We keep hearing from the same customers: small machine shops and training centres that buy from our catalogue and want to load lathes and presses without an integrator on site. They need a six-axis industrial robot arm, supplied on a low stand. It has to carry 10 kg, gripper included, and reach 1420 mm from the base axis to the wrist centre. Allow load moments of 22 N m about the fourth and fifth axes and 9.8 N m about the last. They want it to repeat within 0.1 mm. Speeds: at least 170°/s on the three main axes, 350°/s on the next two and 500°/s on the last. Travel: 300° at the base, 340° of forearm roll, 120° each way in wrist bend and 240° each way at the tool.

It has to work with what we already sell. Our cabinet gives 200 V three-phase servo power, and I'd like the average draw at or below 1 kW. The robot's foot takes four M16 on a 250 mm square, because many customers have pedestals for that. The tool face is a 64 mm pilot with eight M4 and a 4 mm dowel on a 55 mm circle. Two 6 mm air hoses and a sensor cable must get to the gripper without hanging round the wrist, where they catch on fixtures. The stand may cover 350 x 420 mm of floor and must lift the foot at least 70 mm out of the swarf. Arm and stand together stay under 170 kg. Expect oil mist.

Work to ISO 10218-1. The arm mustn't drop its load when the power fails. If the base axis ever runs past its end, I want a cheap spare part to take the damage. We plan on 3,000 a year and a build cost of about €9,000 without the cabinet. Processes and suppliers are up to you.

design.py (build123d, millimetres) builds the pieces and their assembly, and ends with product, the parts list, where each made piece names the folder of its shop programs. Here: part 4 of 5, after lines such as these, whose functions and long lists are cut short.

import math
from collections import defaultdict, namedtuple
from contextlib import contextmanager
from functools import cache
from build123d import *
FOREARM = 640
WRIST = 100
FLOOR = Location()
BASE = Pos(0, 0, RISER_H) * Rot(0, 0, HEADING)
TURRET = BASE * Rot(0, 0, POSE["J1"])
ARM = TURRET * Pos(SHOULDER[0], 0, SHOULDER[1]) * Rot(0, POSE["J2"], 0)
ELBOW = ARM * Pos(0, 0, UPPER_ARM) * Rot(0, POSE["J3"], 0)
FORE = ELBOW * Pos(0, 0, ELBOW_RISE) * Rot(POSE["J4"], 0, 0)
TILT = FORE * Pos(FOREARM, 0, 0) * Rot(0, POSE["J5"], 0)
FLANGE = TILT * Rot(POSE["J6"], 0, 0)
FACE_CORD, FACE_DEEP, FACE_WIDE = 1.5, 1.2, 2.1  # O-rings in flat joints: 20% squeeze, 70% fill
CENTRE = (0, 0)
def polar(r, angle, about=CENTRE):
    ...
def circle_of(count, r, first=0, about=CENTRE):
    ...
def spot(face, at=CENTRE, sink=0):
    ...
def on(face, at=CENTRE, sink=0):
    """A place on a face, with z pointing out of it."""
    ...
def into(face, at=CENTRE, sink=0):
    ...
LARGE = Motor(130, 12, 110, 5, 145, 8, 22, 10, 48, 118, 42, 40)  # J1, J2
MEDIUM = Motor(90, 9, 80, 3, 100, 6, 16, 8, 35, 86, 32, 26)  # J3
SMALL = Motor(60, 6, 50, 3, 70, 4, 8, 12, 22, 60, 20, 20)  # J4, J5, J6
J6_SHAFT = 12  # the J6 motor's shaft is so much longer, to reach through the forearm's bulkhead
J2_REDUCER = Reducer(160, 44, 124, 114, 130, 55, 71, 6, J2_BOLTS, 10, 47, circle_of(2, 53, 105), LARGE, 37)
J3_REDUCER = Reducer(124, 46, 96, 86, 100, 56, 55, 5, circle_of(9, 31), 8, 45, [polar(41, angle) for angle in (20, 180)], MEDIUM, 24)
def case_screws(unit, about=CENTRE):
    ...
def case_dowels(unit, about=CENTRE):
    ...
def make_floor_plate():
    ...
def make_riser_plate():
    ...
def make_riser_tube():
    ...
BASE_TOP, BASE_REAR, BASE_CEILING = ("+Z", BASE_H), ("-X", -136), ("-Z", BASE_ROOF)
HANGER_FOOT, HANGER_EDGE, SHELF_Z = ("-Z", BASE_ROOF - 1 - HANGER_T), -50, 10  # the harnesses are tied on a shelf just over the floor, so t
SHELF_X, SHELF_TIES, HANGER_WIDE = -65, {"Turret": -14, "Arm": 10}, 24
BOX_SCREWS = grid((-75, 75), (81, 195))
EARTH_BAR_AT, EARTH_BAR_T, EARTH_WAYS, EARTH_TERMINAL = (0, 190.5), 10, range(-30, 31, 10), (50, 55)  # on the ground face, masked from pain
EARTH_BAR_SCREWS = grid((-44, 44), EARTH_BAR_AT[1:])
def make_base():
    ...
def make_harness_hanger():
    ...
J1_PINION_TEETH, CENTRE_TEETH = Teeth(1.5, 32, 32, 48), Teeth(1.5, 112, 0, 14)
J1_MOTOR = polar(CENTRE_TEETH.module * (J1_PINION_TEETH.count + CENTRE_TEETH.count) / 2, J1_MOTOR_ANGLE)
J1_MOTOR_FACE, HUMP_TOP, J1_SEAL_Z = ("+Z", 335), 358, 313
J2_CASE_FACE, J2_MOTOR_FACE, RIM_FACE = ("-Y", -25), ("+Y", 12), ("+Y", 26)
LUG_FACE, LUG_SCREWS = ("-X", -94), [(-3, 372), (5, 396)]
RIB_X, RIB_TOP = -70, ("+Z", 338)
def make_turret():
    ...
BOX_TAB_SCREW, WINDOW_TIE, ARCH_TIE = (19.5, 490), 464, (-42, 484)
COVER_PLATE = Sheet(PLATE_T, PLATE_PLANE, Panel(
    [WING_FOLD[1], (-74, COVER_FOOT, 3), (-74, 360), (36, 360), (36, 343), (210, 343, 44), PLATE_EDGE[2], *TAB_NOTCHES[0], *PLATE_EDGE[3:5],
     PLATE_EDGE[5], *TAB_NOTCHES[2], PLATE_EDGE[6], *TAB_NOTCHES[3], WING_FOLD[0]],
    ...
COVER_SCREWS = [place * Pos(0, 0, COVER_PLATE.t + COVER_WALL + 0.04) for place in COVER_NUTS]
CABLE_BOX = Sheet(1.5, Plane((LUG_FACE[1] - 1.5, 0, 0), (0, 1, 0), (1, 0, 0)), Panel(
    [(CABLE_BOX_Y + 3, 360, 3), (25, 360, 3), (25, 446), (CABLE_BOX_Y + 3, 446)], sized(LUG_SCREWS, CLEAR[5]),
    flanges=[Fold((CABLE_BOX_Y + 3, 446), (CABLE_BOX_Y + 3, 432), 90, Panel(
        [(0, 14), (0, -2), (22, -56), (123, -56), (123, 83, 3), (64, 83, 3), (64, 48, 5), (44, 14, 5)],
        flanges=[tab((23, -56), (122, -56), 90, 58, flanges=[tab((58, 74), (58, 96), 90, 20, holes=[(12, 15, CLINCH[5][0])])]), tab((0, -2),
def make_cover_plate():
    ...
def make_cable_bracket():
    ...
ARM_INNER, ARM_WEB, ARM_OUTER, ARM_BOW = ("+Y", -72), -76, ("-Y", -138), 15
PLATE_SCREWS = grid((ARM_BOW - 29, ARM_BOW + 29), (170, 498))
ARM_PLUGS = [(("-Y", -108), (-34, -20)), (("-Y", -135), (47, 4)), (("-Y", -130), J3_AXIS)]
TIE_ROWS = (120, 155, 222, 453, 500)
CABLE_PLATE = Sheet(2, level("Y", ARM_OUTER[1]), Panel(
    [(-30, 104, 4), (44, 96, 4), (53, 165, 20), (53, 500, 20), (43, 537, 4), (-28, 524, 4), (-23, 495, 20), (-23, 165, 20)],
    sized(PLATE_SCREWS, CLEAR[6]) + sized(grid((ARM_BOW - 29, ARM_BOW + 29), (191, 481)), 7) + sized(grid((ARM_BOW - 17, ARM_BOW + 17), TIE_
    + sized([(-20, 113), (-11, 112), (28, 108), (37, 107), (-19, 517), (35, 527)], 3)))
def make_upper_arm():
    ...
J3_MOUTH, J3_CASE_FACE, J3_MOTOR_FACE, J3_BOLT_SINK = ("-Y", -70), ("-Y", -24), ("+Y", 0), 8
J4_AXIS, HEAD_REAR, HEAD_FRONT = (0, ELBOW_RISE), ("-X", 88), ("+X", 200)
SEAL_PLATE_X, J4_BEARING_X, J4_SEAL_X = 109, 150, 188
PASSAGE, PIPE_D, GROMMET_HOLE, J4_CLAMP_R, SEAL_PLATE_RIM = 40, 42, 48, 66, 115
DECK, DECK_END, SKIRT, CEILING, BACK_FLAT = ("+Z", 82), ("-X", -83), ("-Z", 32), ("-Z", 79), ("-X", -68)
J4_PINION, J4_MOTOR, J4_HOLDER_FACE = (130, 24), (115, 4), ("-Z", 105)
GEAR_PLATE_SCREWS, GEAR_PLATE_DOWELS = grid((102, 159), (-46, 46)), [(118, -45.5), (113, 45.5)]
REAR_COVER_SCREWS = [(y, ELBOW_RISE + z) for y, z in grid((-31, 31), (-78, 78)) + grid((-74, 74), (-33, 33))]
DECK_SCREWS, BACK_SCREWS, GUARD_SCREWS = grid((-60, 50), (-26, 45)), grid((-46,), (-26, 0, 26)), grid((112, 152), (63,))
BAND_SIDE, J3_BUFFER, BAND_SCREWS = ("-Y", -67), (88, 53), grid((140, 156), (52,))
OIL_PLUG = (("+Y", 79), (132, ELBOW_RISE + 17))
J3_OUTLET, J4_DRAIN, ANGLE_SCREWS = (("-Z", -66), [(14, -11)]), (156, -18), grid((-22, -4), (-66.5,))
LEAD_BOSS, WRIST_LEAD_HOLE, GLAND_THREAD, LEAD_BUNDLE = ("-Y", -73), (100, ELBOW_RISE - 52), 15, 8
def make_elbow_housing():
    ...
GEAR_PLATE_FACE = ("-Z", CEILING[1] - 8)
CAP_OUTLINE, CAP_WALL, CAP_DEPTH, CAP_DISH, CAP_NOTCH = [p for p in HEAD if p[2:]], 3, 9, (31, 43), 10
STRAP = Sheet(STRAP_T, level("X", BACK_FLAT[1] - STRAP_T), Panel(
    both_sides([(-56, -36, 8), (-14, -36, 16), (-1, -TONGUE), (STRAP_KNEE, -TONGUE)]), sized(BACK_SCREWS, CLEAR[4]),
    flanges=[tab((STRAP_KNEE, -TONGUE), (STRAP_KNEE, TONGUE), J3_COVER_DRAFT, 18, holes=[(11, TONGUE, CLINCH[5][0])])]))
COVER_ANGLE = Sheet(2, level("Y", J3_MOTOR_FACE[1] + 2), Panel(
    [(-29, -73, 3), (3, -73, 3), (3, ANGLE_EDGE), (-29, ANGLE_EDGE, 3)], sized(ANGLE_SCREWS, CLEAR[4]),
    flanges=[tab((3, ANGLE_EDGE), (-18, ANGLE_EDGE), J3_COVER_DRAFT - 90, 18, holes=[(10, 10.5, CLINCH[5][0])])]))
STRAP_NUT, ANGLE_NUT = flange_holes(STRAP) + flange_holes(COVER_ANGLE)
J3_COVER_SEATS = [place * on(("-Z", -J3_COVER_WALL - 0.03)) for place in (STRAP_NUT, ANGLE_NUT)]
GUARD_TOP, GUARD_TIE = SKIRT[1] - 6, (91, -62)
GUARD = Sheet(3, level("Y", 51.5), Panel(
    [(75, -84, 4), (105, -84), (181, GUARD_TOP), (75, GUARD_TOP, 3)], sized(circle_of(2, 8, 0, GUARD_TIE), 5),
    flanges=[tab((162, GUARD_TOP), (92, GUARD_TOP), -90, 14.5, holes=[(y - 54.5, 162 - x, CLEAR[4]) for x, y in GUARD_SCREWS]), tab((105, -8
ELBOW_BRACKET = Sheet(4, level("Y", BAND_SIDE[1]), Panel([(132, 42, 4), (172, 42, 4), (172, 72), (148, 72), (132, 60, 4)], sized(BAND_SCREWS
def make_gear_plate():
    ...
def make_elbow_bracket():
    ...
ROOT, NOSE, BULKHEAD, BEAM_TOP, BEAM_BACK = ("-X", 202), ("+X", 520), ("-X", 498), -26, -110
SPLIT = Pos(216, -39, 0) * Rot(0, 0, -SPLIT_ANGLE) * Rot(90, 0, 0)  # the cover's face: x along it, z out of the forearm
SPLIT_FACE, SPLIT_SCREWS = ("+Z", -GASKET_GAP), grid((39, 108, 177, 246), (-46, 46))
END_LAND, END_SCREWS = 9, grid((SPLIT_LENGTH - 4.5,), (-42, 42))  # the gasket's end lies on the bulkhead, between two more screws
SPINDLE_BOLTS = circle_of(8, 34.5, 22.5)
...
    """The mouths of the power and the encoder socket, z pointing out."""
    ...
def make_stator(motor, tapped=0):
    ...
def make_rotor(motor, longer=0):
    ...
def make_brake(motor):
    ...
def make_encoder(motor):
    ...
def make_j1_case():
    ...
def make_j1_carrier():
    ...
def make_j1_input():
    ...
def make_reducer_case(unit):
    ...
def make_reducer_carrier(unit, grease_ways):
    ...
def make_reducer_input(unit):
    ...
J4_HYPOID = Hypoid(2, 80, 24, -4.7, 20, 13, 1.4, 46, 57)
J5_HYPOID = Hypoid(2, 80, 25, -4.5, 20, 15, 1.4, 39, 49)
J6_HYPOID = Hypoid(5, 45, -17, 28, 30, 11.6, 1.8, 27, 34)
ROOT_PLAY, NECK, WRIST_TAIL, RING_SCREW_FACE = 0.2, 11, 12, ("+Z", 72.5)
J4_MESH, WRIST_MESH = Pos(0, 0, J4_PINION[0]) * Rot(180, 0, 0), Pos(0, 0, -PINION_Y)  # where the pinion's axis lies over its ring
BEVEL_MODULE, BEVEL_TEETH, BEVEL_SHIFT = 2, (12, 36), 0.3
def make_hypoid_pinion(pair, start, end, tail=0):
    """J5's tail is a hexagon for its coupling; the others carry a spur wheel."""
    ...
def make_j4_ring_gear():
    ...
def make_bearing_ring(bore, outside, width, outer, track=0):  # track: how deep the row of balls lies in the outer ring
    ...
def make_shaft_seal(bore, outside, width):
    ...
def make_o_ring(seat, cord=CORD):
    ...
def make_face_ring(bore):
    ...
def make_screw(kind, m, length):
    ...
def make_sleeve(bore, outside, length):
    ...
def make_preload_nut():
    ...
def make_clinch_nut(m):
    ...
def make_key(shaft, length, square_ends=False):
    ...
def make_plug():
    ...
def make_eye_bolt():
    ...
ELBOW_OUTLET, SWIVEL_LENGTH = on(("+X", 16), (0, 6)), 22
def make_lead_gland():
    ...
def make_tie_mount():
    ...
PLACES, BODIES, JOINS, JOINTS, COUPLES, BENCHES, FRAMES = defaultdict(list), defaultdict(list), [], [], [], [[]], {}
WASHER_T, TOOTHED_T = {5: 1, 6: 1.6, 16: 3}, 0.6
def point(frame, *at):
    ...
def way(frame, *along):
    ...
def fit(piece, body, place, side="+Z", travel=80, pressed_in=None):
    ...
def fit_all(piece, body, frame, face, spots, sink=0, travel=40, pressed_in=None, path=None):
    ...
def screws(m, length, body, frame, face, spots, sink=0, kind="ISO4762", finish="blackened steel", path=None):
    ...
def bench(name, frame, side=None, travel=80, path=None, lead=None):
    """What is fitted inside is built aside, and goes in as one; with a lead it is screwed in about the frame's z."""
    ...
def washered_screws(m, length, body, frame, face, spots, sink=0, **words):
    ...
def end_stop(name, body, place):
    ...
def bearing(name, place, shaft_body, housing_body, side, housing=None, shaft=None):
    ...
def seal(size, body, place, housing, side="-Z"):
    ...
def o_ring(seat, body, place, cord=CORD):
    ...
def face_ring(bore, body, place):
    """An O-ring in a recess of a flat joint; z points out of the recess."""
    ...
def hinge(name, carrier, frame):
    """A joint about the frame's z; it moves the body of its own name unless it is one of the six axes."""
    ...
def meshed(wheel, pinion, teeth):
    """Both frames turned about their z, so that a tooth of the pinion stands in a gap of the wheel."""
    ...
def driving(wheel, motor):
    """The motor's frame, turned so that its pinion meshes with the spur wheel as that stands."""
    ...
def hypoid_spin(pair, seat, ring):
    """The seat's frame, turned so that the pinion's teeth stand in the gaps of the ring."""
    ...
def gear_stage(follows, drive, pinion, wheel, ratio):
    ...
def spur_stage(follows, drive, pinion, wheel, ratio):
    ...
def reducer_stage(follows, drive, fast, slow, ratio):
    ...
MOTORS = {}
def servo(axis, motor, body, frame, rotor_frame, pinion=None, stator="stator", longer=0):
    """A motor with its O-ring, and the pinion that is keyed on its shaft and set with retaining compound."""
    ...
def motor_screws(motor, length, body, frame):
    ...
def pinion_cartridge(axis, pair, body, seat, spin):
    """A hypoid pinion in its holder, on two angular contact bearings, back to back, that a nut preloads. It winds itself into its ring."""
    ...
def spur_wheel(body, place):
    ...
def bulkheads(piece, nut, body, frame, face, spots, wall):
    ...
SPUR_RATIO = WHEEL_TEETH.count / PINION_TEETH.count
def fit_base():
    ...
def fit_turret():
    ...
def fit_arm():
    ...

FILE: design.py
def fit_elbow():
    fixed, rolling = ELBOW * on(("+X", 0), J4_AXIS), FORE * on(("+X", 0))
    hinge("J4", "elbow", fixed * Pos(0, 0, J4_BEARING_X + 8))
    with bench("elbow", ELBOW, "+Y", 120):
        fit("Elbow housing", "elbow", ELBOW)
        bearing("J4 bearing", fixed * Pos(0, 0, J4_BEARING_X), "forearm", "elbow", "-Z")
        fit("J4 clamp ring", "elbow", fixed, "-Z")
        screws(6, 18, "elbow", fixed, *J4_CLAMP_CUTS[0][1:3])  # two diameters of thread in the casting, tightened to 12 N m
        with bench("J4 spindle", rolling, "+Z"):
            fit("J4 spindle", "forearm", rolling)
            o_ring(80, "forearm", rolling * on(("-Z", STACK_RINGS[1])), FACE_CORD)
        seal((80, 100, 10), "elbow", fixed * into(("+Z", J4_SEAL_X + 10)), "Elbow housing-1")
        with bench("forearm", FORE, "+X", 140):
            fit("Forearm", "forearm", FORE)
            JOINS.append([fit("Conduit collar", "forearm", rolling * Pos(0, 0, HOOD_COLLAR)), "Forearm-1", "glue"])
            fit("Guide pipe", "forearm", rolling * Rot(0, 0, PIPE_TIE_ANGLE), "-Z", 60, "Forearm-1")
            seal((9, 13, 3), "forearm", FORE * on(NOSE, J5_PINION, DRIVE_SEAL_DEEP), "Forearm-1", "+Z")
            fit("Tie mount", "forearm", TIE_MOUNT)
            screws(4, 8, "forearm", FORE, BAY_FLOOR, [TIE_SCREW], -2, "ISO7380", path=[(0, -90, 0)])
        fit("Shim ring 80", "forearm", rolling * Pos(0, 0, J4_BEARING_X - SHIM_T), "-Z")
        with bench("J4 ring", rolling, "-Z"):
            fit("J4 ring gear", "forearm", rolling)
            o_ring(80, "forearm", rolling * on(("+Z", STACK_RINGS[0])), FACE_CORD)
        screws(5, 70, "forearm", rolling, ("-Z", 145), SPINDLE_BOLTS)
        with bench("seal plate", fixed, "-Z"):
            fit("Seal plate", "elbow", fixed, pressed_in="Elbow housing-1")
            seal((85, 105, 10), "elbow", fixed * Pos(0, 0, SEAL_PLATE_X), "Seal plate-1")
        seat, motor = ELBOW * into(J4_HOLDER_FACE, J4_PINION), ELBOW * into(GEAR_PLATE_FACE, J4_MOTOR) * Rot(0, 0, 180)
        spin = hypoid_spin(J4_HYPOID, seat, rolling * J4_MESH)
        gear_stage("J4 pinion", "J4", pinion_cartridge("J4", J4_HYPOID, "elbow", seat, spin), "J4 ring gear-1", J4_HYPOID.count / J4_HYPOID.starts)
        wheel = spur_wheel("J4 pinion", spin)
        fit_all("Dowel 6x16", "elbow", ELBOW, CEILING, GEAR_PLATE_DOWELS, 9, 70, "Elbow housing-1")
        fit("Gear plate", "elbow", ELBOW, "-Z")
        screws(5, 16, "elbow", ELBOW, GEAR_PLATE_FACE, GEAR_PLATE_SCREWS)
        fit_all("Screw plug", "elbow", ELBOW, GEAR_PLATE_FACE, [J4_DRAIN], travel=60)
        with bench("J4 motor", ELBOW, "-Z"):
            spur_stage("J4 rotor", "J4 pinion", servo("J4", SMALL, "elbow", motor, driving(spin, motor), "Motor pinion"), wheel, SPUR_RATIO)
        motor_screws(SMALL, 12, "elbow", motor)
        end_stop("J3 front stop", "elbow", ELBOW * on(BAND_SIDE, J3_BUFFER))
        fit_all("Dowel 6x16", "elbow", ELBOW, J3_CASE_FACE, case_dowels(J3_REDUCER), 9, 70, "Elbow housing-1")
        fit_all("Lead gland", "elbow", ELBOW, LEAD_BOSS, [WRIST_LEAD_HOLE])
        fit_all("Screw plug", "elbow", ELBOW, OIL_PLUG[0], [OIL_PLUG[1]])
        fit_all("Screw plug", "elbow", ELBOW, *J3_OUTLET)
        fit("Elbow bracket", "elbow", ELBOW, "-Y")
        screws(5, 12, "elbow", ELBOW, BAND_SIDE, BAND_SCREWS, -ELBOW_BRACKET.t, "ISO7380")
    washered_screws(5, 30, "elbow", ELBOW, J3_MOTOR_FACE, case_screws(J3_REDUCER), J3_BOLT_SINK)
    motor = ELBOW * on(J3_CASE_FACE, sink=J3_REDUCER.wall)
    with bench("J3 motor", motor, "-Z"):
        servo("J3", MEDIUM, "elbow", motor, motor)
    motor_screws(MEDIUM, 18, "elbow", motor)
    reducer_stage("J3 rotor", "J3", "J3 reducer input-1", "J3 reducer carrier-1", 121)


def fit_j5_gears():
    """The J5 bearing, and on it the hub with the cross shaft and both hypoid rings."""
    axis5 = FORE * on(("-Y", 0), J5_AXIS)
    bearing("J5 bearing", axis5 * Pos(0, 0, 60), "wrist", "forearm", "+Z")
    fit("J5 clamp ring", "forearm", axis5)
    screws(3, 8, "forearm", axis5, *J5_CLAMP_CUTS[0][1:3], kind="ISO10642")
    seal((J5_SEAL_BORE, J5_SEAL_D, 4), "forearm", axis5 * Pos(0, 0, 54.2), "Wrist housing-1")
    with bench("hub", HUB, "-Z"):
        fit("J5 hub", "wrist", HUB)
        fit_all("Dowel 5x24", "wrist", HUB, ("+Z", 47.5), HUB_DOWELS, pressed_in="J5 hub-1")
        JOINS.extend([f"Dowel 5x24-{k}", "J5 hub-1", "glue"] for k in (1, 2))  # driven in with retaining compound, as a gear runs past each end
        seal((12, 20, 5), "wrist", HUB * Pos(0, 0, CROSS_SEAL_Z), "J5 hub-1", "+Z")  # parts the hypoids' oil from the J6 grease
        fit("Cross shaft", "J6 cross shaft", CROSS_SPIN, "-Z")
        for (start, _), side in zip(CROSS_BEARINGS, ("-Z", "+Z")):
            bearing("Bearing 6900", HUB * Pos(0, 0, start), "J6 cross shaft", "wrist", side, "J5 hub-1", "Cross shaft-1")
        fit("Shim ring 10", "J6 cross shaft", CROSS_SPIN * Pos(0, 0, CROSS_BEARINGS[1][1]))
        fit("Key 3x18", "J6 cross shaft", CROSS_SPIN * Pos(0, 0, RING_KEY[0]), "+X", 10, "Cross shaft-1")
    fit("Shim ring 70", "wrist", HUB * Pos(0, 0, 68))
    fit("J5 ring gear", "wrist", HUB)
    screws(5, 12, "wrist", HUB, RING_SCREW_FACE, HUB_SCREWS, kind="ISO10642")
    fit("J6 ring gear", "J6 cross shaft", CROSS_SPIN, pressed_in="Cross shaft-1")  # the press backs the shaft's other end
    fit("End washer", "J6 cross shaft", CROSS_SPIN * Pos(0, 0, J6_RING_END))
    screws(3, 8, "J6 cross shaft", CROSS_SPIN, ("+Z", J6_RING_END), [CENTRE], -2, "ISO7380")


def fit_wrist():
    seat5, motor5 = FORE * into(J5_HOLDER_FACE, J5_PINION), FORE * into(CASE_REAR, J5_MOTOR)
    seat6, motor6 = FORE * into(J6_HOLDER_FACE, J6_PINION), FORE * into(BULKHEAD, J6_MOTOR) * Rot(0, 0, -90)
    spin5, spin6 = hypoid_spin(J5_HYPOID, seat5, HUB * WRIST_MESH), hypoid_spin(J6_HYPOID, seat6, CROSS_SPIN * WRIST_MESH)
    shaft5 = spin5 * Pos(0, 0, -J5_HOLDER_FACE[1])
    hinge("J5", "forearm", FORE * on(("+Y", -64), J5_AXIS))
    hinge("J6 cross shaft", "wrist", CROSS_SPIN * Pos(0, 0, 56))
    with bench("J6 motor", FORE, path=[(-26 - J6_SHAFT, 0, 0), (0, -100, 0)]):
        motor_pinion = servo("J6", SMALL, "forearm", motor6, driving(spin6, motor6), "Motor pinion", "tapped stator", J6_SHAFT)
    screws(4, 25, "forearm", FORE, NOSE, INNER_MOTOR_SCREWS, 4.5)
    screws(4, 16, "forearm", FORE, BULKHEAD, OUTER_MOTOR_SCREWS, -SMALL.flange, path=[(-130, 0, 0), (0, -100, 0)])
    with bench("wrist", FORE, "+X", 40):
        fit("Wrist housing", "forearm", FORE)
        fit_j5_gears()
        pinion = pinion_cartridge("J5", J5_HYPOID, "forearm", seat5, spin5)
        gear_stage("J5 pinion", "J5", pinion, "J5 ring gear-1", J5_HYPOID.count / J5_HYPOID.starts)
        JOINS.append([fit("Coupling", "J5 pinion", shaft5, "-Z"), pinion, "glue"])
        gear_stage("J6 pinion", "J6 cross shaft", pinion_cartridge("J6", J6_HYPOID, "forearm", seat6, spin6), "J6 ring gear-1", -J6_HYPOID.count / J6_HYPOID.starts)
        spur_stage("J6 rotor", "J6 pinion", motor_pinion, spur_wheel("J6 pinion", spin6 * Pos(0, 0, -WRIST_TAIL)), SPUR_RATIO)
        fit_all("Dowel", "forearm", FORE, WRIST_REAR, WRIST_DOWELS, 6, pressed_in="Wrist housing-1")
        fit_all("Screw plug", "forearm", FORE, *WRIST_PORTS)
    washered_screws(5, 30, "forearm", FORE, WRIST_STEP, WRIST_SCREWS)
    washered_screws(5, 20, "forearm", FORE, REAR_SCREW_SEAT, REAR_WRIST_SCREWS)
    with bench("J5 drive", FORE, path=[(-27, 0, 0), (0, -100, 0)]):
        fit("Gear case", "forearm", FORE)
        fit_all("Dowel", "forearm", FORE, CASE_FRONT, LID_DOWELS, 6, pressed_in="Gear case-1")
        with bench("drive shaft", FORE, "+X", 30):
            fit("Gear case lid", "forearm", FORE)
            bearing("Bearing 688", shaft5 * Pos(0, 0, J5_WHEEL_X + WHEEL_SEAT), "J5 pinion", "forearm", "-Z")  # sealed type; the wheel holds it against the shaft's shoulder
            JOINS.append(["Bearing 688 outer-1", "Gear case lid-1", "glue"])  # set with retaining compound, as it alone locates the shaft
            fit("Drive shaft", "J5 pinion", shaft5)
            fit("Key 2x8", "J5 pinion", shaft5 * Pos(0, 0, J5_WHEEL_X + TAIL_KEY), "+X", 30, "Drive shaft-1")
            wheel = spur_wheel("J5 pinion", shaft5 * Pos(0, 0, J5_WHEEL_X))
        screws(4, 16, "forearm", FORE, LID_FACE, LID_SCREWS)
        with bench("J5 motor", FORE, "-X"):
            spur_stage("J5 rotor", "J5 pinion", servo("J5", SMALL, "forearm", motor5, driving(spin5, motor5), "Motor pinion"), wheel, SPUR_RATIO)
        motor_screws(SMALL, 12, "forearm", motor5)
    fit_all("Pull dowel", "forearm", FORE, CASE_PAD, CASE_DOWELS, 8, 90, "Forearm-1")  # they line the drive up with its coupling before it is screwed down
    screws(5, 20, "forearm", FORE, ("-Y", -44), CASE_FOOT_SCREWS, 0.8)
    screws(5, 16, "forearm", FORE, TOE_SEAT, [CASE_TOE_SCREW], path=[(0, -90, 0)])


def fit_hand():
    """The tilting part of the wrist: plate, transfer gears, bevel pair and the hollow flange."""
    axis6 = TILT * on(("+X", 0))
    hinge("J6", "wrist", axis6 * Pos(0, 0, 75))
    hinge("J6 idler", "wrist", IDLER_SPIN * Pos(0, 0, 48))
    with bench("tilt plate", TILT, "+Y"):
        fit("Tilt plate", "wrist", TILT)
        fit_all("Dowel", "wrist", TILT, ("+Y", TILT_JOINT), TILT_DOWELS, 6, pressed_in="Tilt plate-1")
    screws(5, 14, "wrist", TILT, ("+Y", TILT_JOINT), HUB_SCREWS, kind="ISO10642")
    fit("Spacer ring", "J6 cross shaft", CROSS_SPIN * Pos(0, 0, TRANSFER_TEETH.end), "-Z")
    fit("Key 3x6", "J6 cross shaft", CROSS_SPIN * Pos(0, 0, TRANSFER_KEY), "-Z", 30, "Cross shaft-1")
    first = fit("Transfer gear", "J6 cross shaft", CROSS_SPIN, "-Z", pressed_in="Cross shaft-1")  # the press backs the shaft's other end, under the open cover
    with bench("idler", IDLER_SPIN, "-Z"):
        fit("J6 bevel pinion", "J6 idler", IDLER_SPIN)
        fit("Key 3x6", "J6 idler", IDLER_SPIN * Pos(0, 0, TRANSFER_KEY), "+X", 30, "J6 bevel pinion-1")
        second = fit("Transfer gear", "J6 idler", IDLER_SPIN, pressed_in="J6 bevel pinion-1")
        fit("Spacer ring", "J6 idler", IDLER_SPIN * Pos(0, 0, TRANSFER_TEETH.end))
        bearing("Bearing 6800", IDLER_SPIN * Pos(0, 0, 46), "J6 idler", "wrist", "+Z", shaft="J6 bevel pinion-1")
    JOINS.append(["Bearing 6800 outer-1", "Tilt plate-1", "glue"])  # slid in with retaining compound, so that no force goes through the balls
    with bench("J6 housing", TILT, "+Y"):
        fit("J6 housing", "wrist", TILT)
        fit("Needle bearing", "wrist", IDLER_SPIN * Pos(0, 0, NEEDLE_SPAN[0]), pressed_in="J6 housing-1")
        seal((46, 54, 4), "wrist", axis6 * Pos(0, 0, J6_SEAL_X), "J6 housing-1", "+Z")
        fit_all("Screw plug", "wrist", TILT, *J6_PORTS)
    screws(4, 16, "wrist", TILT, TILT_TOP, TILT_SCREWS, 3)
    with bench("flange", axis6, "+Z"):
        fit("Tool flange", "flange", FLANGE * on(("+X", 0)))
        fit("Conduit collar", "flange", axis6 * Pos(0, 0, COLLAR_SEAT), pressed_in="Tool flange-1")
        bearing("J6 bearing", axis6 * Pos(0, 0, 68), "flange", "wrist", "-Z")
        fit("Shim ring 50", "flange", axis6 * Pos(0, 0, 68 - SHIM_T), "-Z")
        for turn in (0, 180):
            fit("Key 3x8", "flange", axis6 * Rot(0, 0, turn) * Pos(0, 0, FLANGE_KEY[0]), "+X", 30, "Tool flange-1")
        fit("J6 bevel ring", "flange", axis6, "-Z", pressed_in="Tool flange-1")
        fit("Lock nut", "flange", axis6, "-Z")
    fit("J6 cap", "wrist", axis6)
    screws(4, 12, "wrist", axis6, ("+Z", 92), CAP_SCREWS, 4.5)
    seal((64, 76, 5), "wrist", axis6 * into(("+Z", 91)), "J6 cap-1")
    gear_stage("J6 idler", "J6", "J6 bevel pinion-1", "J6 bevel ring-1", -BEVEL_TEETH[1] / BEVEL_TEETH[0])
    spur_stage("J6 cross shaft", "J6 idler", first, second, 1)
    face_ring(107, "forearm", FORE * on(WRIST_OUTER, J5_AXIS))
    fit("Wrist cover", "forearm", FORE, "-Y")
    screws(4, 12, "forearm", FORE, WRIST_COVER_FACE, WRIST_COVER_SCREWS, kind="ISO10642")

def fit_equipment():
    fit_all("Earth bar", "base", BASE, BASE_REAR, [EARTH_BAR_AT])
    for spots, under, length in ((EARTH_BAR_SCREWS, EARTH_BAR_T, 20), ([EARTH_TERMINAL], 0, 10)):
        fit_all("Toothed washer", "base", BASE, BASE_REAR, spots, -under)
        screws(5, length, "base", BASE, BASE_REAR, spots, -under - TOOTHED_T, finish="zinc steel")
    fit("Cable plate", "arm", ARM, "-Y")  # the main harnesses are laid and tied next, while the base is still open at the rear
    washered_screws(6, 16, "arm", ARM, ARM_OUTER, PLATE_SCREWS, -CABLE_PLATE.t, finish="zinc steel")
    fit("Connector box", "base", BASE, "-X")
    with bench("connector panel", BASE, "-X"):
        fit("Connector panel", "base", BASE)
        for piece, at, m, length, spots, lug in (("Power socket", POWER_AT, 4, 8, POWER_SCREWS, 4), ("Signal socket", SIGNAL_AT, 3, 6, SIGNAL_SCREWS, 3), ("Battery box", BATTERY_AT, 4, 8, BATTERY_SCREWS, 4)):
            fit_all(piece, "base", BASE, PANEL_OUT, [at])
            screws(m, length, "base", BASE, PANEL_OUT, spots, -lug, "ISO7380")
        bulkheads("Bulkhead union", "Union nut", "base", BASE, PANEL_OUT, [AIR_AT], PANEL_T)
        fit_all("Standoff", "base", BOARD, ("+Z", -BOARD_LIFT), BOARD_HOLES)
        fit("Encoder board", "base", BOARD)
        screws(3, 6, "base", BOARD, ("+Z", BOARD_T), BOARD_HOLES, kind="ISO7380")
    screws(5, 70, "base", BASE, PANEL_OUT, BOX_SCREWS)
    with bench("rear cover", ELBOW, "-X"):
        fit("Rear cover", "elbow", ELBOW)
        fit("Pipe grommet", "elbow", ELBOW * into(HEAD_REAR, J4_AXIS), travel=20, pressed_in="Rear cover-1")
    screws(4, 10, "elbow", ELBOW, HEAD_REAR, REAR_COVER_SCREWS, -CAP_WALL)
    with bench("junction box", ELBOW, "+Z", 120):
        fit("Junction box", "elbow", ELBOW)
        for x, y in JBOX_LID_SCREWS:  # from under the lips
            fit_all("Clinch nut M3", "elbow", ELBOW, ("-Z", JBOX_TOP - 2 * JBOX_T), [(x, y)], pressed_in="Junction box-1", path=[(0, 0, -5), (0, 20 if y < 0 else -20, 0), (0, 0, 40)])
        fit_all("Clinch nut M3", "elbow", ELBOW, JBOX_FLOOR, VALVE_SCREWS + TERMINAL_SCREWS, pressed_in="Junction box-1")
        bulkheads("Bulkhead union", "Union nut", "elbow", ELBOW, JBOX_SIDE, AIR_PORTS, JBOX_T)
        for place, union in zip(HOSE_ELBOWS, (2, 4)):
            elbow = fit("Hose elbow", "elbow", place, "+Z", 20, f"Bulkhead union-{union}")
            fit("Hose swivel", "elbow", place * ELBOW_OUTLET, "+Z", 14, elbow)
        bulkheads("Conduit gland", "Gland nut", "elbow", ELBOW, JBOX_SIDE, GLANDS, JBOX_T)
        fit_all("Solenoid valve", "elbow", ELBOW, JBOX_MOUNT, [VALVE_AT], travel=120)
        fit_all("Terminal block", "elbow", ELBOW, JBOX_MOUNT, [TERMINALS_AT], travel=120)
        screws(3, 6, "elbow", ELBOW, JBOX_MOUNT, VALVE_SCREWS + TERMINAL_SCREWS, -FOOT_LUG, "ISO7380")
    screws(6, 10, "elbow", ELBOW, JBOX_FLOOR, DECK_SCREWS, kind="ISO7380")


def fit_covers():
    with bench("cable box", TURRET, "+Z", 60):
        fit("Cable box", "turret", TURRET)
        fit_all("Clinch nut M5", "turret", TURRET, ("-Y", RIM_FACE[1] - CABLE_BOX.t), [BOX_TAB_SCREW], pressed_in="Cable box-1", path=[(0, -8, 0), (30, 0, 0)])
    screws(5, 12, "turret", TURRET, LUG_FACE, LUG_SCREWS, -CABLE_BOX.t, "ISO7380")
    screws(5, 8, "turret", TURRET, RIM_FACE, [BOX_TAB_SCREW], -COVER_PLATE.t, "ISO7380")
    fit("Motor cover", "turret", TURRET, "+Y", 220)
    for place in COVER_SCREWS:
        screws(5, 8, "turret", TURRET * place, ("+Z", 0), [CENTRE], kind="ISO7380")
    with bench("cover strap", ELBOW, "-X"):
        fit("Cover strap", "elbow", ELBOW)
        fit("Clinch nut M5", "elbow", ELBOW * STRAP_NUT * Pos(0, 0, STRAP.t), "+Z", 20, "Cover strap-1")
    for length, spots in ((8, BACK_SCREWS[::2]), (6, BACK_SCREWS[1:2])):
        screws(4, length, "elbow", ELBOW, BACK_FLAT, spots, -STRAP.t, "ISO7380")
    with bench("cover angle", ELBOW, "-Z"):
        fit("Cover angle", "elbow", ELBOW)
        fit("Clinch nut M5", "elbow", ELBOW * ANGLE_NUT * Pos(0, 0, COVER_ANGLE.t), "+Z", 20, "Cover angle-1")
    screws(4, 8, "elbow", ELBOW, J3_MOTOR_FACE, ANGLE_SCREWS, -COVER_ANGLE.t, "ISO7380")
    fit("J3 cover", "elbow", ELBOW, "+Y", 160)
    for place in J3_COVER_SEATS:
        screws(5, 8, "elbow", ELBOW * place, ("+Z", 0), [CENTRE], kind="ISO7380")
    fit("Motor guard", "elbow", ELBOW, "+Y", 120)
    screws(4, 10, "elbow", ELBOW, SKIRT, GUARD_SCREWS, -GUARD.t)
    with bench("junction box lid", ELBOW, "+Z", 120):
        fit("Junction box lid", "elbow", ELBOW)
        for at in FILTER_SCREWS:
            fit_all("Clinch nut M3", "elbow", ELBOW, ("+X", JBOX_END[1] + JBOX_T), [at], pressed_in="Junction box lid-1", path=[(8, 0, 0), (0, 50, 0)])
        bulkheads("Bulkhead union", "Union nut", "elbow", ELBOW, JBOX_LID, LID_PORTS[:1], JBOX_T)  # a spare port, with no hose on it
        bulkheads("Cable gland", "Union nut", "elbow", ELBOW, JBOX_LID, LID_PORTS[1:], JBOX_T)
        fit_all("Vent filter", "elbow", ELBOW, JBOX_END, FILTER_SPOTS)
        screws(3, 16, "elbow", ELBOW, JBOX_END, FILTER_SCREWS, -13, "ISO7380")
    screws(3, 6, "elbow", ELBOW, JBOX_LID, JBOX_LID_SCREWS, kind="ISO7380")
    fit("Forearm gasket", "forearm", FORE * SPLIT)
    fit("Forearm cover", "forearm", FORE * SPLIT)
    screws(4, 16, "forearm", FORE * SPLIT, ("+Z", NOTCH_FLOOR), SPLIT_SCREWS, path=[(0, 0, 80)])
    screws(4, 12, "forearm", FORE * SPLIT, ("+Z", END_NOTCH_FLOOR), END_SCREWS)


J1_MOTOR_PLACE = TURRET * into(J1_MOTOR_FACE, J1_MOTOR)
J1_GEAR_SPIN, J1_ROTOR_SPIN = meshed(TURRET, J1_MOTOR_PLACE, CENTRE_TEETH)
HUB = TILT * on(("-Y", 0))
CROSS_SPIN, IDLER_SPIN = meshed(HUB, TILT * on(("-Y", 0), IDLER), TRANSFER_TEETH)
TIE_MOUNT = FORE * on(BAY_FLOOR, TIE_AT)
HOSE_ELBOWS = [ELBOW * on(JBOX_SIDE, at, -12) * Rot(0, 0, turn) for at, turn in zip(AIR_PORTS[::2], (-10, 62))]
BOARD = BASE * on(PANEL_IN, BOARD_AT, -BOARD_LIFT)


# ---------------------------------------------------------------- wiring
# The cabinet, with its six-axis amplifier, is left out; its cables end at the base's panel.
#   200 V three-phase from the amplifier's channels 1 to 6 -> power socket 1-18 -> U, V, W of J1, J2 (6 A, 18 A peak), J3 (3.5 A, 10 A), J4 to J6 (1.6 A, 5 A)
#   24 V from the amplifier's six brake outputs -> power socket 19-30 -> each motor's spring brake (0.9, 0.5 and 0.3 A)
#   earth: the power socket's leading PE contact -> earth bar, screwed to the bare base -> each motor's frame; the cell's bond goes on the terminal below the connector box
#   24 V, 1 A, fused, with one output and one input of the cabinet -> power socket 31-34 -> junction box: solenoid valve, tool cable and its sensor
#   5 V, 0.8 A from the amplifier's feedback port -> signal socket -> encoder board (fuse 1.5 A) -> six encoders, each answering on a screened pair
#   6 V from four cells in the battery box -> encoder board (diode, 100 ohms) -> the encoders' turn counters
#   air, 6 bar: panel union -> valve -> two hoses through the hollow wrist; the exhaust leaves by the middle union of the junction box
# The stop buttons on pendant and cabinet and the cell door open the cabinet's two contactors: the motors and brakes lose their supply, and the brakes shut.
MOTOR_PLUGS = {1: ("M23 6", "M12 6"), 2: ("M23 6", "M12 6"), 3: ("M12 power 6", "M8 6"), 4: ("M12 power 6", "M8 6")}  # screw-locked and sealed, IP67
BAY_PLUGS = ("Mini-Fit 2x3", "Micro-Fit 2x3")  # J5 and J6, behind the forearm's gasket; their contacts are threaded through the lead gland
MOTOR_LEADS = {LARGE: ("AWG16", 6, 0.9), MEDIUM: ("AWG18", 3.5, 0.5), SMALL: ("AWG22", 1.6, 0.3)}
ENCODER_CORES = ("red 0.25 mm2", "black 0.25 mm2", "orange", "blue", "violet", "grey")  # thin-wall ETFE, with a thicker supply pair; the last is the screen's drain
HOSE = {"kind": "black PU hose 6x4", "d": 6}
TOOL_LINES = [("24V", "brown", 1), ("0V", "blue", 1), ("VALVE", "white", 0.05), ("SENSOR", "black", 0.01)]
TERMINALS_TOP = JBOX_MOUNT[1] + 32
FREE = defaultdict(int, {  # cut lengths between ends and holds
    ("plate1", "plate2"): 37, ("plate2", "plate3"): 68, ("plate3", "plate4"): 232, ("plate4", "plate5"): 50, ("plate5", "elbow"): 378, ("turret", "plate1"): 590,
    ("Signal", "b"): 72, ("Battery", "b"): 97, ("elbow", "gland1"): 178, ("elbow", "gland2"): 149, ("elbow", "guard"): 185, ("pipe", "slot"): 95, ("slot", "power5"): 45,
    ("slot", "encoder5"): 55, ("slot", "bay"): 110, ("bay", "power6"): 98, ("bay", "encoder6"): 100, ("gland2", "valve"): 150, ("gland1", "terminals"): 185, ("Air1", "b"): 105,
    ("Air2", "b"): 105, ("Air3", "b"): 105, ("Coil", "b"): 62, ("hood", "wrist"): 436, ("wrist", "tool"): 20,
    ("io", "lid"): 160, ("a", "hood"): 694, ("b", "hood"): 404, ("lid", "hood"): 380, ("elbow", "inlet"): 140, ("inlet", "pipe"): 680,
    ("guard", "fork"): 225, ("guard", "power4"): 140, ("guard", "encoder4"): 135, ("fork", "power3"): 40, ("fork", "encoder3"): 104, ("hanger", "arch"): 540, ("arch", "turret"): 205,
    ("hanger", "window"): 545, ("window", "power1"): 125, ("window", "encoder1"): 114, ("window", "power2"): 145, ("window", "encoder2"): 185, ("Earth", "b"): 150,
    **{(start, "hanger"): 300 for start in ("panel", "board1", "board2", "board3", "board4", "board5", "board6")}, ("air", "hanger"): 280, ("earth", "hanger"): 290,
})


def end(copy, by, frame, at=(0, 0, 0), out=(0, 0, 1), row=None, **words):
    return {"on": copy, "by": by, "at": point(frame, *at), "out": way(frame, *out), **words} | ({"row": way(frame, *row)} if row else {})


def angled(plug, frame, *side):
    """The cable leaves this plug sideways."""
    plug |= {"exit": way(frame, *side), "row": way(FLOOR, *Vector(plug["out"]).cross(Vector(way(frame, *side))))}


def hold(frame, at, along, **words):
    return {"at": point(frame, *at), "along": way(frame, *Vector(along).normalized()), **words}


def run(start, finish, *legs, **words):
    """legs: a frame, then the points in it by which the fitter leads the run."""
    return {"via": [start, FREE[start, finish], *[point(frame, *at) for frame, *points in legs for at in points], finish], **words}


def ferrules(copy, pins, out):
    middle = [round(sum(column) / len(pins), 3) for column in zip(*pins.values())]
    return {"on": copy, "by": "ferrule", "at": middle, "out": out, "pins": pins}


def contacts(numbers):
    pins = {str(n): point(BASE, PANEL_OUT[1] + 12, POWER_AT[0] + 4.5 * ((n - 1) % 6 - 2.5), POWER_AT[1] + 5 * (3 - (n - 1) // 6)) for n in numbers}
    return ferrules("Power socket-1", pins, way(BASE, 1, 0, 0))


def motor_contacts(axis):
    """The phases lie on the socket's first 18 contacts, those of J1 and J2 on the six large ones; then the brakes."""
    return [3 * axis - 2, 3 * axis - 1, 3 * axis, 18 + axis, 24 + axis]


def earth_clamps(numbers):
    """One wire to a clamp of the earth bar: the six motors', then the lead from the power socket."""
    pins = {str(n): point(BASE, BASE_REAR[1] - EARTH_BAR_T / 2, EARTH_WAYS[n - 1], EARTH_BAR_AT[1] - EARTH_BAR_T / 2) for n in numbers}
    return ferrules("Earth bar-1", pins, way(BASE, 0, 0, -1))


def motor_harness(name, axes, more_contacts=()):
    """Power, brake and encoder leads of these axes, from the panel to each motor's two plugs."""
    ends, wires, cables = {"panel": contacts([n for k in axes for n in motor_contacts(k)] + list(more_contacts)), "earth": earth_clamps(axes)}, [], []
    for k in axes:
        motor, frame, stator, _, encoder = MOTORS[f"J{k}"]
        size, amps, brake = MOTOR_LEADS[motor]
        for role, plug, mouth in zip(("power", "encoder"), MOTOR_PLUGS.get(k, BAY_PLUGS), motor_sockets(motor)):
            ends[f"{role}{k}"] = end(encoder if motor is SMALL else stator, plug, frame * mouth, row=(0, 1, 0), keyed="by its branch's length and a label")
        ends[f"board{k}"] = {"board": "Encoder board-1", "ref": f"J{k}", "keyed": "housing colour and label"}
        leads = [("U", size, "red", amps), ("V", size, "white", amps), ("W", size, "black", amps), ("BRAKE+", "AWG22", "yellow", brake), ("BRAKE-", "AWG22", "blue", brake), ("PE", size, "green-yellow", 0)]
        sources = [*[f"panel.{n}" for n in motor_contacts(k)], f"earth.{k}"]
        wires += [[f"J{k}_{net}", sources[row], f"power{k}.{row + 1}", f"{gauge} {colour} PTFE 600 V flex", load] for row, (net, gauge, colour, load) in enumerate(leads)]
        cores = [[net.format(k), str(pin), str(pin), core, 0.13 * (pin < 3)] for pin, (net, core) in enumerate(zip(ENCODER_PINS, ENCODER_CORES), 1)]
        cables.append({"kind": "6x0.08 screened robot cable", "d": 3.6, "from": f"board{k}", "to": f"encoder{k}", "cores": cores})
    return {"name": name, "ends": ends, "wires": wires, "cables": cables}


def hanger_tie(harness, radius):
    return hold(BASE, (SHELF_X, SHELF_TIES[harness], SHELF_Z + radius), (1, 0, 0), tie="Harness hanger-1")


def service_loop(start, y, harness):
    """Slack in the base, so that the panel is plugged and unplugged outside its box."""
    tie_y = SHELF_TIES[harness]
    return run(start, "hanger", (BASE, (-122, y, 122), (-72, y, 110), (-66, (y + tie_y) / 2, 76), (-112, tie_y, 50), (-100, tie_y, 20))) | ({"cover": "braid"} if start in ("panel", "earth") else {})


def j1_twist(harness, finish, *points):
    """The leads rise greased along J1, 400 on the axis and 540 from tie to tie, loose in a slack braid that keeps them off the sheet edges."""
    tie_y = SHELF_TIES[harness]
    return run("hanger", finish, (BASE, (-20, tie_y, 28), (-2, tie_y, 70), (0, tie_y, 150)), (TURRET, *points), cover="braid")


def turret_harness():
    harness = motor_harness("Turret", (1, 2))
    for k, side in ((1, (0, 0, 1)), (2, (0, 1, 0))):
        for role in ("power", "encoder"):
            angled(harness["ends"][f"{role}{k}"], TURRET, *side)
    return harness | {
        "after": "Cable plate-1",
        "holds": {"hanger": hanger_tie("Turret", 6.5), "window": hold(TURRET, (18, 27, WINDOW_TIE), (0, 1, -0.7), tie="Cover plate-1")},
        "runs": [*[service_loop(start, y, "Turret") for start, y in (("panel", 42), ("board1", 0), ("board2", -20), ("earth", -26))],
                 j1_twist("Turret", "window", (6, -12, 300), (11, -22, 430), (16, 0, 472)),
                 run("window", "power1", (TURRET, (24, 70, 446), (46, 104, 432)), cover="sleeve"), run("window", "encoder1", (TURRET, (22, 54, 444), (36, 78, 420))),
                 run("window", "power2", (TURRET, (21, 66, 452), (28, 104, 462), (50, 108, 465)), cover="sleeve"), run("window", "encoder2", (TURRET, (20, 66, 438), (22, 104, 430), (48, 120, 436), (58, 90, 437)))]}


def arm_harness():
    harness = motor_harness("Arm", (3, 4, 5, 6), range(31, 35))
    harness["ends"] |= {"air": end("Bulkhead union-1", "fitting", BASE, spot(PANEL_OUT, AIR_AT, 14), (1, 0, 0)),
                        "valve": end("Solenoid valve-1", "fitting", ELBOW, (VALVE_AT[0] + 26, VALVE_AT[1] - 9, 102), (0, -1, 0)),
                        "terminals": terminals(-1, (1, 2, 3, 4))}
    harness["wires"] += [[net, f"panel.{31 + k}", f"terminals.{k + 1}", f"AWG22 {colour} PTFE flex", amps] for k, (net, colour, amps) in enumerate(TOOL_LINES)]
    harness["cables"].append(HOSE | {"from": "air", "to": "valve"})
    for plug in ("power5", "encoder5", "power6", "encoder6"):
        harness["ends"][plug] |= {"fitted_in_place": True} | ({"exit": way(FORE, 0, 1, 0)} if "5" in plug else {})
    for plug, side in (("power3", (0, 0, -1)), ("power4", (0, -1, 0)), ("encoder4", (0, -1, 0))):
        angled(harness["ends"][plug], ELBOW, *side)
    for name in ("valve", "terminals"):
        harness["ends"][name]["after"] = "@junction box"
    ties = [f"plate{k}" for k in range(1, len(TIE_ROWS) + 1)]
    spiral = [(94 + 1.1 * k, *polar(46 - k, 150 - 45 * k, J4_AXIS)) for k in range(20)]  # slack round the guide pipe, laid so that J4's longer swing winds it up
    return harness | {
        "after": "Cable plate-1",
        "holds": {"hanger": hanger_tie("Arm", 8.5), "arch": hold(TURRET, spot(RIM_FACE, ARCH_TIE, 8), (-1, 0, 0), tie="Cover plate-1"),
                  "turret": hold(TURRET, (RIB_X, -100, 352), (0, -1, -0.1), tie="Cable bracket-1"),
                  **{tie: hold(ARM, (ARM_BOW, ARM_OUTER[1] + (19 if z in TIE_ROWS[::4] else 9), z), (0, 0, 1), tie="Cable plate-1") for tie, z in zip(ties, TIE_ROWS)},
                  "elbow": hold(ELBOW, (160, -100, 89), (-1, 0, 0), tie="Elbow bracket-1"), "guard": hold(ELBOW, (150, -29, -25.5), (0, 0, -1), tie="Motor guard-1"),
                  "fork": hold(ELBOW, (GUARD_TIE[0], 44, GUARD_TIE[1]), (0, 0, 1), tie="Motor guard-1"), "inlet": hold(ELBOW, spot(LEAD_BOSS, WRIST_LEAD_HOLE, -12), (0, 1, 0), by="Lead gland-1"),
                  "pipe": hold(FORE, (PIPE_TIE_X, *polar(PIPE_D / 2 + 4.1, PIPE_TIE_ANGLE)), (0.5, *polar(1, PIPE_TIE_ANGLE - 90)), tie="Guide pipe-1"),
                  "slot": hold(FORE, (206, -25.7, 0), (1, 0, 0)), "bay": hold(TIE_MOUNT, (0, 0, 7), (1, 0, 0), tie="Tie mount-1"),
                  **{f"gland{k}": hold(ELBOW, spot(JBOX_SIDE, at, -16), (0, 1, 0), by=f"Conduit gland-{k}", after="@junction box") for k, at in enumerate(GLANDS, 1)}},
        "runs": [*[service_loop(start, y, "Arm") for start, y in (("panel", 30), ("earth", 12), ("air", -28), ("board3", -40), ("board4", -8), ("board5", -24), ("board6", -16))],
                 j1_twist("Arm", "arch", (0, 11, 300), (2, 12, 430), (-10, 16, 472)), run("arch", "turret", (TURRET, (-68, 10, 468), (-76, -8, 426), (-70, -42, 386)), cover="sleeve"),
                 run("turret", ties[0], (TURRET, (-64, -155, 340), (-45, -188, 315), (-5, -202, 289), (44, -202, 277), (107, -190, 303), (148, -170, 365), (160, -145, 438), (150, -132, 510)), cover="grey sleeve 36"),
                 *[run(*pair, cover="sleeve") for pair in zip(ties, ties[1:])],
                 run(ties[-1], "elbow", (ELBOW, (22, -152, -28), (48, -178, 12), (97, -180, 30), (152, -171, 45), (192, -146, 64), (190, -109, 85)), cover="grey sleeve 36"),
                 run("elbow", "gland1", (ELBOW, (126, -108, 101), (92, -120, 126), (60, -107, 147)), cover="conduit 16"),
                 run("elbow", "gland2", (ELBOW, (128, -107, 91), (92, -117, 98), (60, -103, 106)), cover="conduit 16"),
                 run("gland1", "terminals", (ELBOW, (50, -27, 152), (46, 70, 150))), run("gland2", "valve", (ELBOW, (50, -35, 108), (22, 8, 105))),
                 run("elbow", "guard", (ELBOW, (124, -93, 74), (125, -82, 38), (140, -52, 14)), cover="sleeve"),
                 run("guard", "fork", (ELBOW, (148, -28, -80), (132, -2, -122), (102, 34, -116)), cover="sleeve"),
                 run("guard", "power4", (ELBOW, (142, -42, -70), (114, -42, -76)), cover="sleeve"), run("guard", "encoder4", (ELBOW, (140, -46, -58), (112, -46, -58))),
                 run("fork", "power3", cover="sleeve"), run("fork", "encoder3", (ELBOW, (104, 41, -36), (110, 40, -4))),
                 run("elbow", "inlet", (ELBOW, (122, -104, 97), (104, -124, 120), (100, -116, 144)), cover="sleeve"),
                 run("inlet", "pipe", (ELBOW, (100, -62, 148), (98, -44, 156), (95, -38, 175), *spiral), cover="sleeve"),
                 run("pipe", "slot", (FORE, (150, -24.8, -6), (165, -25.5, 0)), cover="sleeve"), run("slot", "power5"), run("slot", "encoder5"),
                 run("slot", "bay", (FORE, (228, -33, -7), (248, -37, -25)), cover="sleeve"),
                 *[run("bay", plug, (FORE, (350, -54, -30))) for plug in ("power6", "encoder6")]]}


def lead(name, first, second, *legs, wires=(), cables=(), **words):
    """A harness of one run."""
    return {"name": name, "ends": {"a": first, "b": second}, "wires": list(wires), "cables": [cable | {"from": "a", "to": "b"} for cable in cables],
            "runs": [{"via": ["a", *run(name, "b", *legs)["via"][1:]]} | ({"cover": "twisted"} if wires[1:] else {})], **words}


def panel_leads():
    cups = {str(k): point(BASE, PANEL_OUT[1] + 10, *at) for k, at in enumerate(circle_of(11, 7, 0, SIGNAL_AT) + circle_of(5, 3.2, 0, SIGNAL_AT), 1)}
    colours = ["red", "black", *["blue", "violet"] * 6, "orange", "grey"]
    return [lead("Signal", end("Signal socket-1", "solder", BASE, spot(PANEL_OUT, SIGNAL_AT, 10), (1, 0, 0), pins=cups), {"board": "Encoder board-1", "ref": "J7"}, (BASE, (-152, -2, 114)),
                 wires=[[net, f"a.{k}", f"b.{k}", f"AWG26 {colour}", 0.8 * (k < 3)] for k, (net, colour) in enumerate(zip(SIGNAL_PINS, colours), 1)], after="Encoder board-1"),
            lead("Earth", end("Power socket-1", "ferrule", BASE, spot(PANEL_OUT, (POWER_AT[0], POWER_AT[1] + 36), 12), (1, 0, 0)), earth_clamps([7]), (BASE, (-140, 54, 170), (-112, 46, 156), (-128, 32, 150)),
                 wires=[["PE", "a.1", "b.7", "2.5 mm2 green-yellow PTFE flex"]], after="Cable plate-1"),
            lead("Battery", end("Battery box-1", "lead", BASE, spot(PANEL_OUT, BATTERY_AT), (1, 0, 0), (0, 1, 0), pitch=1.5), {"board": "Encoder board-1", "ref": "J8", "fitted_in_place": True},
                 (BASE, (-188, -28, 170), (-184, -18, 190), (-162, -6, 188)), wires=[["BAT", "a.1", "b.1", "AWG26 red"], ["GND", "a.2", "b.2", "AWG26 black"]], after="Encoder board-1")]


def terminals(row, poles):
    """Each pole of the block has three clamps, one in each row."""
    x, y = TERMINALS_AT[0], TERMINALS_AT[1] + 6 * row
    return end("Terminal block-1", "spring", ELBOW, (x, y, TERMINALS_TOP), pins={str(k): point(ELBOW, x + 5 * (k - 2.5), y, TERMINALS_TOP) for k in poles})


def box_leads():  # the valve's two outlets, its common exhaust and its coil
    x, y = VALVE_AT
    ports = [(end("Solenoid valve-1", "fitting", ELBOW, (x + 26 * (k - 1), y - 9, at[1]), (0, -1, 0)), end(f"Bulkhead union-{k + 2}", "fitting", ELBOW, spot(JBOX_SIDE, at, 14), (0, 1, 0))) for k, at in enumerate(AIR_PORTS)]
    return [*[lead(f"Air{k}", *pair, cables=[HOSE], after="@junction box") for k, pair in enumerate(ports, 1)],
            lead("Coil", end("Solenoid valve-1", "lead", ELBOW, (x + 36, y + 4, 134), (1, 0, 0), (0, 1, 0), pitch=2), terminals(1, (2, 3)),
                 wires=[["0V", "a.1", "b.2", "AWG24 blue", 0.05], ["VALVE", "a.2", "b.3", "AWG24 white", 0.05]], after="@junction box")]


def tool_harness():
    """Two hoses and a sensor cable run through the hollow J4 and the wrist's sleeve, and wait for the tool in the flange."""
    return {
        "name": "Tool",
        "ends": {**{name: end(f"Hose swivel-{k}", "fitting", HOSE_ELBOWS[k - 1] * ELBOW_OUTLET, (0, 0, SWIVEL_LENGTH)) for k, name in enumerate("ab", 1)},
                 "io": terminals(0, (1, 2, 4)) | {"after": "@junction box"}, "tool": {"by": "open", "body": "flange", "at": point(FLANGE, WRIST + 18, 0, 0), "out": way(FLANGE, -1, 0, 0)}},
        # The wrist's guard is a smooth sleeve of black PU-coated fabric, 35 across, as stock corrugated conduit would crack in J5's 280 degrees of reverse bending
        # Its cuffs turn in a collar at each end; the lines lie loose in it and turn with the tool.
        # Of the 460 degrees of J4 and J6 together the hoses take none, as they roll in their swivels; the cable's 835 mm bear 480.
        "holds": {"lid": hold(ELBOW, spot(JBOX_LID, LID_PORTS[1], -6), (0, 0, 1), by="Cable gland-1"),
                  "hood": hold(FORE, (HOOD_COLLAR + COLLAR_T / 2, 0, 0), (1, 0, 0), by="Conduit collar-1"), "wrist": hold(FLANGE, (COLLAR_SEAT + COLLAR_T / 2, 0, 0), (1, 0, 0), by="Conduit collar-2")},
        "runs": [run("a", "hood", (ELBOW, (12, -70, 121), (48, -72, 130), (76, -88, 152), (108, -112, 176), (136, -120, 206), (134, -120, 240), (104, -106, 254), (70, -80, 244), (54, -47, 223), (60, -15, 207), (95, -5, 205), (170, -4, 204), (250, -3, 203)), cover="sleeve 9"),
                 run("b", "hood", (ELBOW, (38, -62, 186), (42, -42, 200), (48, -20, 198), (66, -6, 194), (95, -3, 194), (170, -3, 194), (250, -2, 196))),
                 run("io", "lid", (ELBOW, (36, 80, 142), (4, 26, 152))), run("lid", "hood", (ELBOW, (1, 12, 204), (20, 12, 210), (56, 10, 207), (95, 7, 203), (170, 4, 200), (250, 3, 200))),
                 run("hood", "wrist", (FORE, (440, -4, 14), (520, -9, 60), (594, -8, 74), (638, -3, 22), (FOREARM, 0, -50)), cover="sleeve 34"),
                 run("wrist", "tool")],
        "cables": [HOSE | {"from": "a", "to": "tool"}, HOSE | {"from": "b", "to": "tool"},
                   {"kind": "3x0.14 robot cable", "d": 3.5, "from": "io", "to": "tool", "cores": [[net, str(k), str(k), colour, amps] for k, (net, colour, amps) in enumerate(TOOL_LINES, 1) if k != 3]}]}


def harnesses():
    return [*panel_leads(), turret_harness(), arm_harness(), *box_leads(), tool_harness()]


if __name__ == "__main__":
    for stage in (fit_base, fit_turret, fit_arm, fit_elbow, fit_wrist, fit_hand, fit_equipment, fit_covers):
        stage()
    assembly = Compound(children=[
        *[at * make_floor_plate() for at in PLACES["Floor plate"]],  # Floor plate
        *[at * make_riser_tube() for at in PLACES["Riser tube"]],  # Riser tube
        *[at * make_riser_plate() for at in PLACES["Riser plate"]],  # Riser plate
        *[at * make_base() for at in PLACES["Base"]],  # Base
        *[at * make_j1_stop_pin() for at in PLACES["J1 stop pin"]],  # J1 stop pin
        *[at * make_j1_carrier() for at in PLACES["J1 reducer carrier"]],  # J1 reducer carrier
        *[at * make_j1_case() for at in PLACES["J1 reducer case"]],  # J1 reducer case
        *[at * make_j1_input() for at in PLACES["J1 reducer input"]],  # J1 reducer input
        *[at * make_cable_tube() for at in PLACES["Cable tube"]],  # Cable tube
        *[at * make_o_ring(184) for at in PLACES["O-ring 177"]],  # O-ring 177
        *[at * make_screw("ISO4762", 10, 30) for at in PLACES["Cap screw M10x30"]],  # Cap screw M10x30
        *[at * make_harness_hanger() for at in PLACES["Harness hanger"]],  # Harness hanger
        *[at * make_screw("ISO7380", 5, 12) for at in PLACES["Button screw M5x12"]],  # Button screw M5x12
        *[at * make_sleeve(17, 30, 3) for at in PLACES["Washer M16"]],  # Washer M16
        *[at * make_screw("ISO4762", 16, 40) for at in PLACES["Cap screw M16x40"]],  # Cap screw M16x40
        *[at * make_stop_sleeve() for at in PLACES["Stop sleeve"]],  # Stop sleeve
        *[at * make_j1_buffer() for at in PLACES["J1 buffer"]],  # J1 buffer
        *[at * make_screw("ISO4762", 10, 45) for at in PLACES["Cap screw M10x45"]],  # Cap screw M10x45
        *[at * make_centre_gear() for at in PLACES["Centre gear"]],  # Centre gear
        *[at * make_screw("ISO4762", 5, 16) for at in PLACES["Cap screw M5x16"]],  # Cap screw M5x16
        *[at * make_turret() for at in PLACES["Turret"]],  # Turret
        *[at * make_shaft_seal(60, 72, 8) for at in PLACES["Shaft seal 60x72"]],  # Shaft seal 60x72
        *[at * make_plug() for at in PLACES["Screw plug"]],  # Screw plug
        *[at * make_screw("ISO4762", 8, 50) for at in PLACES["Cap screw M8x50"]],  # Cap screw M8x50
        *[at * make_stator(LARGE) for at in PLACES["Motor 130 stator"]],  # Motor 130 stator
        *[at * make_brake(LARGE) for at in PLACES["Motor 130 brake"]],  # Motor 130 brake
        *[at * make_encoder(LARGE) for at in PLACES["Motor 130 encoder"]],  # Motor 130 encoder
        *[at * make_rotor(LARGE) for at in PLACES["Motor 130 rotor"]],  # Motor 130 rotor
        *[at * make_face_ring(112) for at in PLACES["Face O-ring 112"]],  # Face O-ring 112
        *[at * make_j1_pinion() for at in PLACES["J1 pinion"]],  # J1 pinion
        *[at * make_screw("ISO4762", 8, 25) for at in PLACES["Cap screw M8x25"]],  # Cap screw M8x25
        *[at * make_buffer() for at in PLACES["Buffer"]],  # Buffer
        *[at * make_sleeve(0, 6, 16) for at in PLACES["Dowel 6x16"]],  # Dowel 6x16
        *[at * make_eye_bolt() for at in PLACES["Eye bolt"]],  # Eye bolt
        *[at * make_cover_plate() for at in PLACES["Cover plate"]],  # Cover plate

        *[at * make_clinch_nut(5) for at in PLACES["Clinch nut M5"]],  # Clinch nut M5
        *[at * make_sleeve(10.5, 13, 20) for at in PLACES["Transport sleeve"]],  # Transport sleeve
        *[at * make_screw("ISO4762", 10, 35) for at in PLACES["Cap screw M10x35"]],  # Cap screw M10x35
        *[at * make_cable_bracket() for at in PLACES["Cable bracket"]],  # Cable bracket
        *[at * make_upper_arm() for at in PLACES["Upper arm"]],  # Upper arm
        *[at * make_sleeve(0, 8, 20) for at in PLACES["Dowel 8x20"]],  # Dowel 8x20
        *[at * make_reducer_carrier(J2_REDUCER, [xz for _, xz in ARM_PLUGS[:2]]) for at in PLACES["J2 reducer carrier"]],  # J2 reducer carrier
        *[at * make_reducer_case(J2_REDUCER) for at in PLACES["J2 reducer case"]],  # J2 reducer case
        *[at * make_reducer_input(J2_REDUCER) for at in PLACES["J2 reducer input"]],  # J2 reducer input
        *[at * make_o_ring(130) for at in PLACES["O-ring 124"]],  # O-ring 124
        *[at * make_screw("ISO4762", 10, 65) for at in PLACES["Cap screw M10x65"]],  # Cap screw M10x65
        *[at * make_o_ring(124) for at in PLACES["O-ring 118"]],  # O-ring 118
        *[at * make_reducer_carrier(J3_REDUCER, [CENTRE]) for at in PLACES["J3 reducer carrier"]],  # J3 reducer carrier
        *[at * make_reducer_case(J3_REDUCER) for at in PLACES["J3 reducer case"]],  # J3 reducer case
        *[at * make_reducer_input(J3_REDUCER) for at in PLACES["J3 reducer input"]],  # J3 reducer input
        *[at * make_o_ring(100) for at in PLACES["O-ring 95"]],  # O-ring 95
        *[at * make_screw("ISO4762", 8, 60) for at in PLACES["Cap screw M8x60"]],  # Cap screw M8x60
        *[at * make_o_ring(96) for at in PLACES["O-ring 91"]],  # O-ring 91
        *[at * make_sleeve(6.4, 12, 1.6) for at in PLACES["Washer M6"]],  # Washer M6
        *[at * make_screw("ISO4762", 6, 30) for at in PLACES["Cap screw M6x30"]],  # Cap screw M6x30
        *[at * make_elbow_housing() for at in PLACES["Elbow housing"]],  # Elbow housing
        *[at * make_bearing_ring(80, 120, 16, False) for at in PLACES["J4 bearing inner"]],  # J4 bearing inner
        *[at * make_bearing_ring(80, 120, 16, True) for at in PLACES["J4 bearing outer"]],  # J4 bearing outer
        *[at * make_j4_clamp_ring() for at in PLACES["J4 clamp ring"]],  # J4 clamp ring
        *[at * make_j4_spindle() for at in PLACES["J4 spindle"]],  # J4 spindle
        *[at * make_o_ring(80, FACE_CORD) for at in PLACES["O-ring 76"]],  # O-ring 76
        *[at * make_shaft_seal(80, 100, 10) for at in PLACES["Shaft seal 80x100"]],  # Shaft seal 80x100
        *[at * make_forearm() for at in PLACES["Forearm"]],  # Forearm
        *[at * make_sleeve(PASSAGE, COLLAR_D + 0.06, COLLAR_T) for at in PLACES["Conduit collar"]],  # Conduit collar
        *[at * make_guide_pipe() for at in PLACES["Guide pipe"]],  # Guide pipe
        *[at * make_shaft_seal(9, 13, 3) for at in PLACES["Shaft seal 9x13"]],  # Shaft seal 9x13
        *[at * make_tie_mount() for at in PLACES["Tie mount"]],  # Tie mount
        *[at * make_screw("ISO7380", 4, 8) for at in PLACES["Button screw M4x8"]],  # Button screw M4x8
        *[at * make_sleeve(80.1, 88, SHIM_T) for at in PLACES["Shim ring 80"]],  # Shim ring 80
        *[at * make_j4_ring_gear() for at in PLACES["J4 ring gear"]],  # J4 ring gear
        *[at * make_screw("ISO4762", 5, 70) for at in PLACES["Cap screw M5x70"]],  # Cap screw M5x70
        *[at * make_seal_plate() for at in PLACES["Seal plate"]],  # Seal plate
        *[at * make_shaft_seal(85, 105, 10) for at in PLACES["Shaft seal 85x105"]],  # Shaft seal 85x105
        *[at * make_pinion_holder() for at in PLACES["Pinion holder"]],  # Pinion holder
        *[at * make_shim() for at in PLACES["Shim"]],  # Shim
        *[at * make_bearing_ring(10, 26, 8, False, 2.5) for at in PLACES["Bearing 7000 inner"]],  # Bearing 7000 inner
        *[at * make_bearing_ring(10, 26, 8, True, 2.5) for at in PLACES["Bearing 7000 outer"]],  # Bearing 7000 outer
        *[at * make_hypoid_pinion(J4_HYPOID, 41, 55) for at in PLACES["J4 hypoid pinion"]],  # J4 hypoid pinion
        *[at * make_preload_nut() for at in PLACES["Preload nut"]],  # Preload nut
        *[at * make_key(8, 8) for at in PLACES["Key 2x8"]],  # Key 2x8
        *[at * make_screw("ISO4762", 3, 10) for at in PLACES["Cap screw M3x10"]],  # Cap screw M3x10
        *[at * make_spur_wheel() for at in PLACES["Spur wheel"]],  # Spur wheel
        *[at * make_sleeve(3.2, 12, 1) for at in PLACES["Wheel washer"]],  # Wheel washer
        *[at * make_screw("ISO7380", 3, 8) for at in PLACES["Button screw M3x8"]],  # Button screw M3x8
        *[at * make_gear_plate() for at in PLACES["Gear plate"]],  # Gear plate
        *[at * make_stator(SMALL) for at in PLACES["Motor 60 stator"]],  # Motor 60 stator
        *[at * make_brake(SMALL) for at in PLACES["Motor 60 brake"]],  # Motor 60 brake
        *[at * make_encoder(SMALL) for at in PLACES["Motor 60 encoder"]],  # Motor 60 encoder
        *[at * make_rotor(SMALL) for at in PLACES["Motor 60 rotor"]],  # Motor 60 rotor
        *[at * make_face_ring(52) for at in PLACES["Face O-ring 52"]],  # Face O-ring 52
        *[at * make_motor_pinion() for at in PLACES["Motor pinion"]],  # Motor pinion
        *[at * make_screw("ISO4762", 4, 12) for at in PLACES["Cap screw M4x12"]],  # Cap screw M4x12
        *[at * make_lead_gland() for at in PLACES["Lead gland"]],  # Lead gland
        *[at * make_elbow_bracket() for at in PLACES["Elbow bracket"]],  # Elbow bracket
        *[at * make_sleeve(5.3, 10, 1) for at in PLACES["Washer M5"]],  # Washer M5
        *[at * make_stator(MEDIUM) for at in PLACES["Motor 90 stator"]],  # Motor 90 stator
        *[at * make_brake(MEDIUM) for at in PLACES["Motor 90 brake"]],  # Motor 90 brake
        *[at * make_encoder(MEDIUM) for at in PLACES["Motor 90 encoder"]],  # Motor 90 encoder
        *[at * make_rotor(MEDIUM) for at in PLACES["Motor 90 rotor"]],  # Motor 90 rotor
        *[at * make_face_ring(82) for at in PLACES["Face O-ring 82"]],  # Face O-ring 82
        *[at * make_screw("ISO4762", 6, 18) for at in PLACES["Cap screw M6x18"]],  # Cap screw M6x18
        *[at * make_stator(SMALL, 2) for at in PLACES["Motor 60 tapped stator"]],  # Motor 60 tapped stator
        *[at * make_rotor(SMALL, J6_SHAFT) for at in PLACES["Motor 60 long rotor"]],  # Motor 60 long rotor
        *[at * make_screw("ISO4762", 4, 25) for at in PLACES["Cap screw M4x25"]],  # Cap screw M4x25
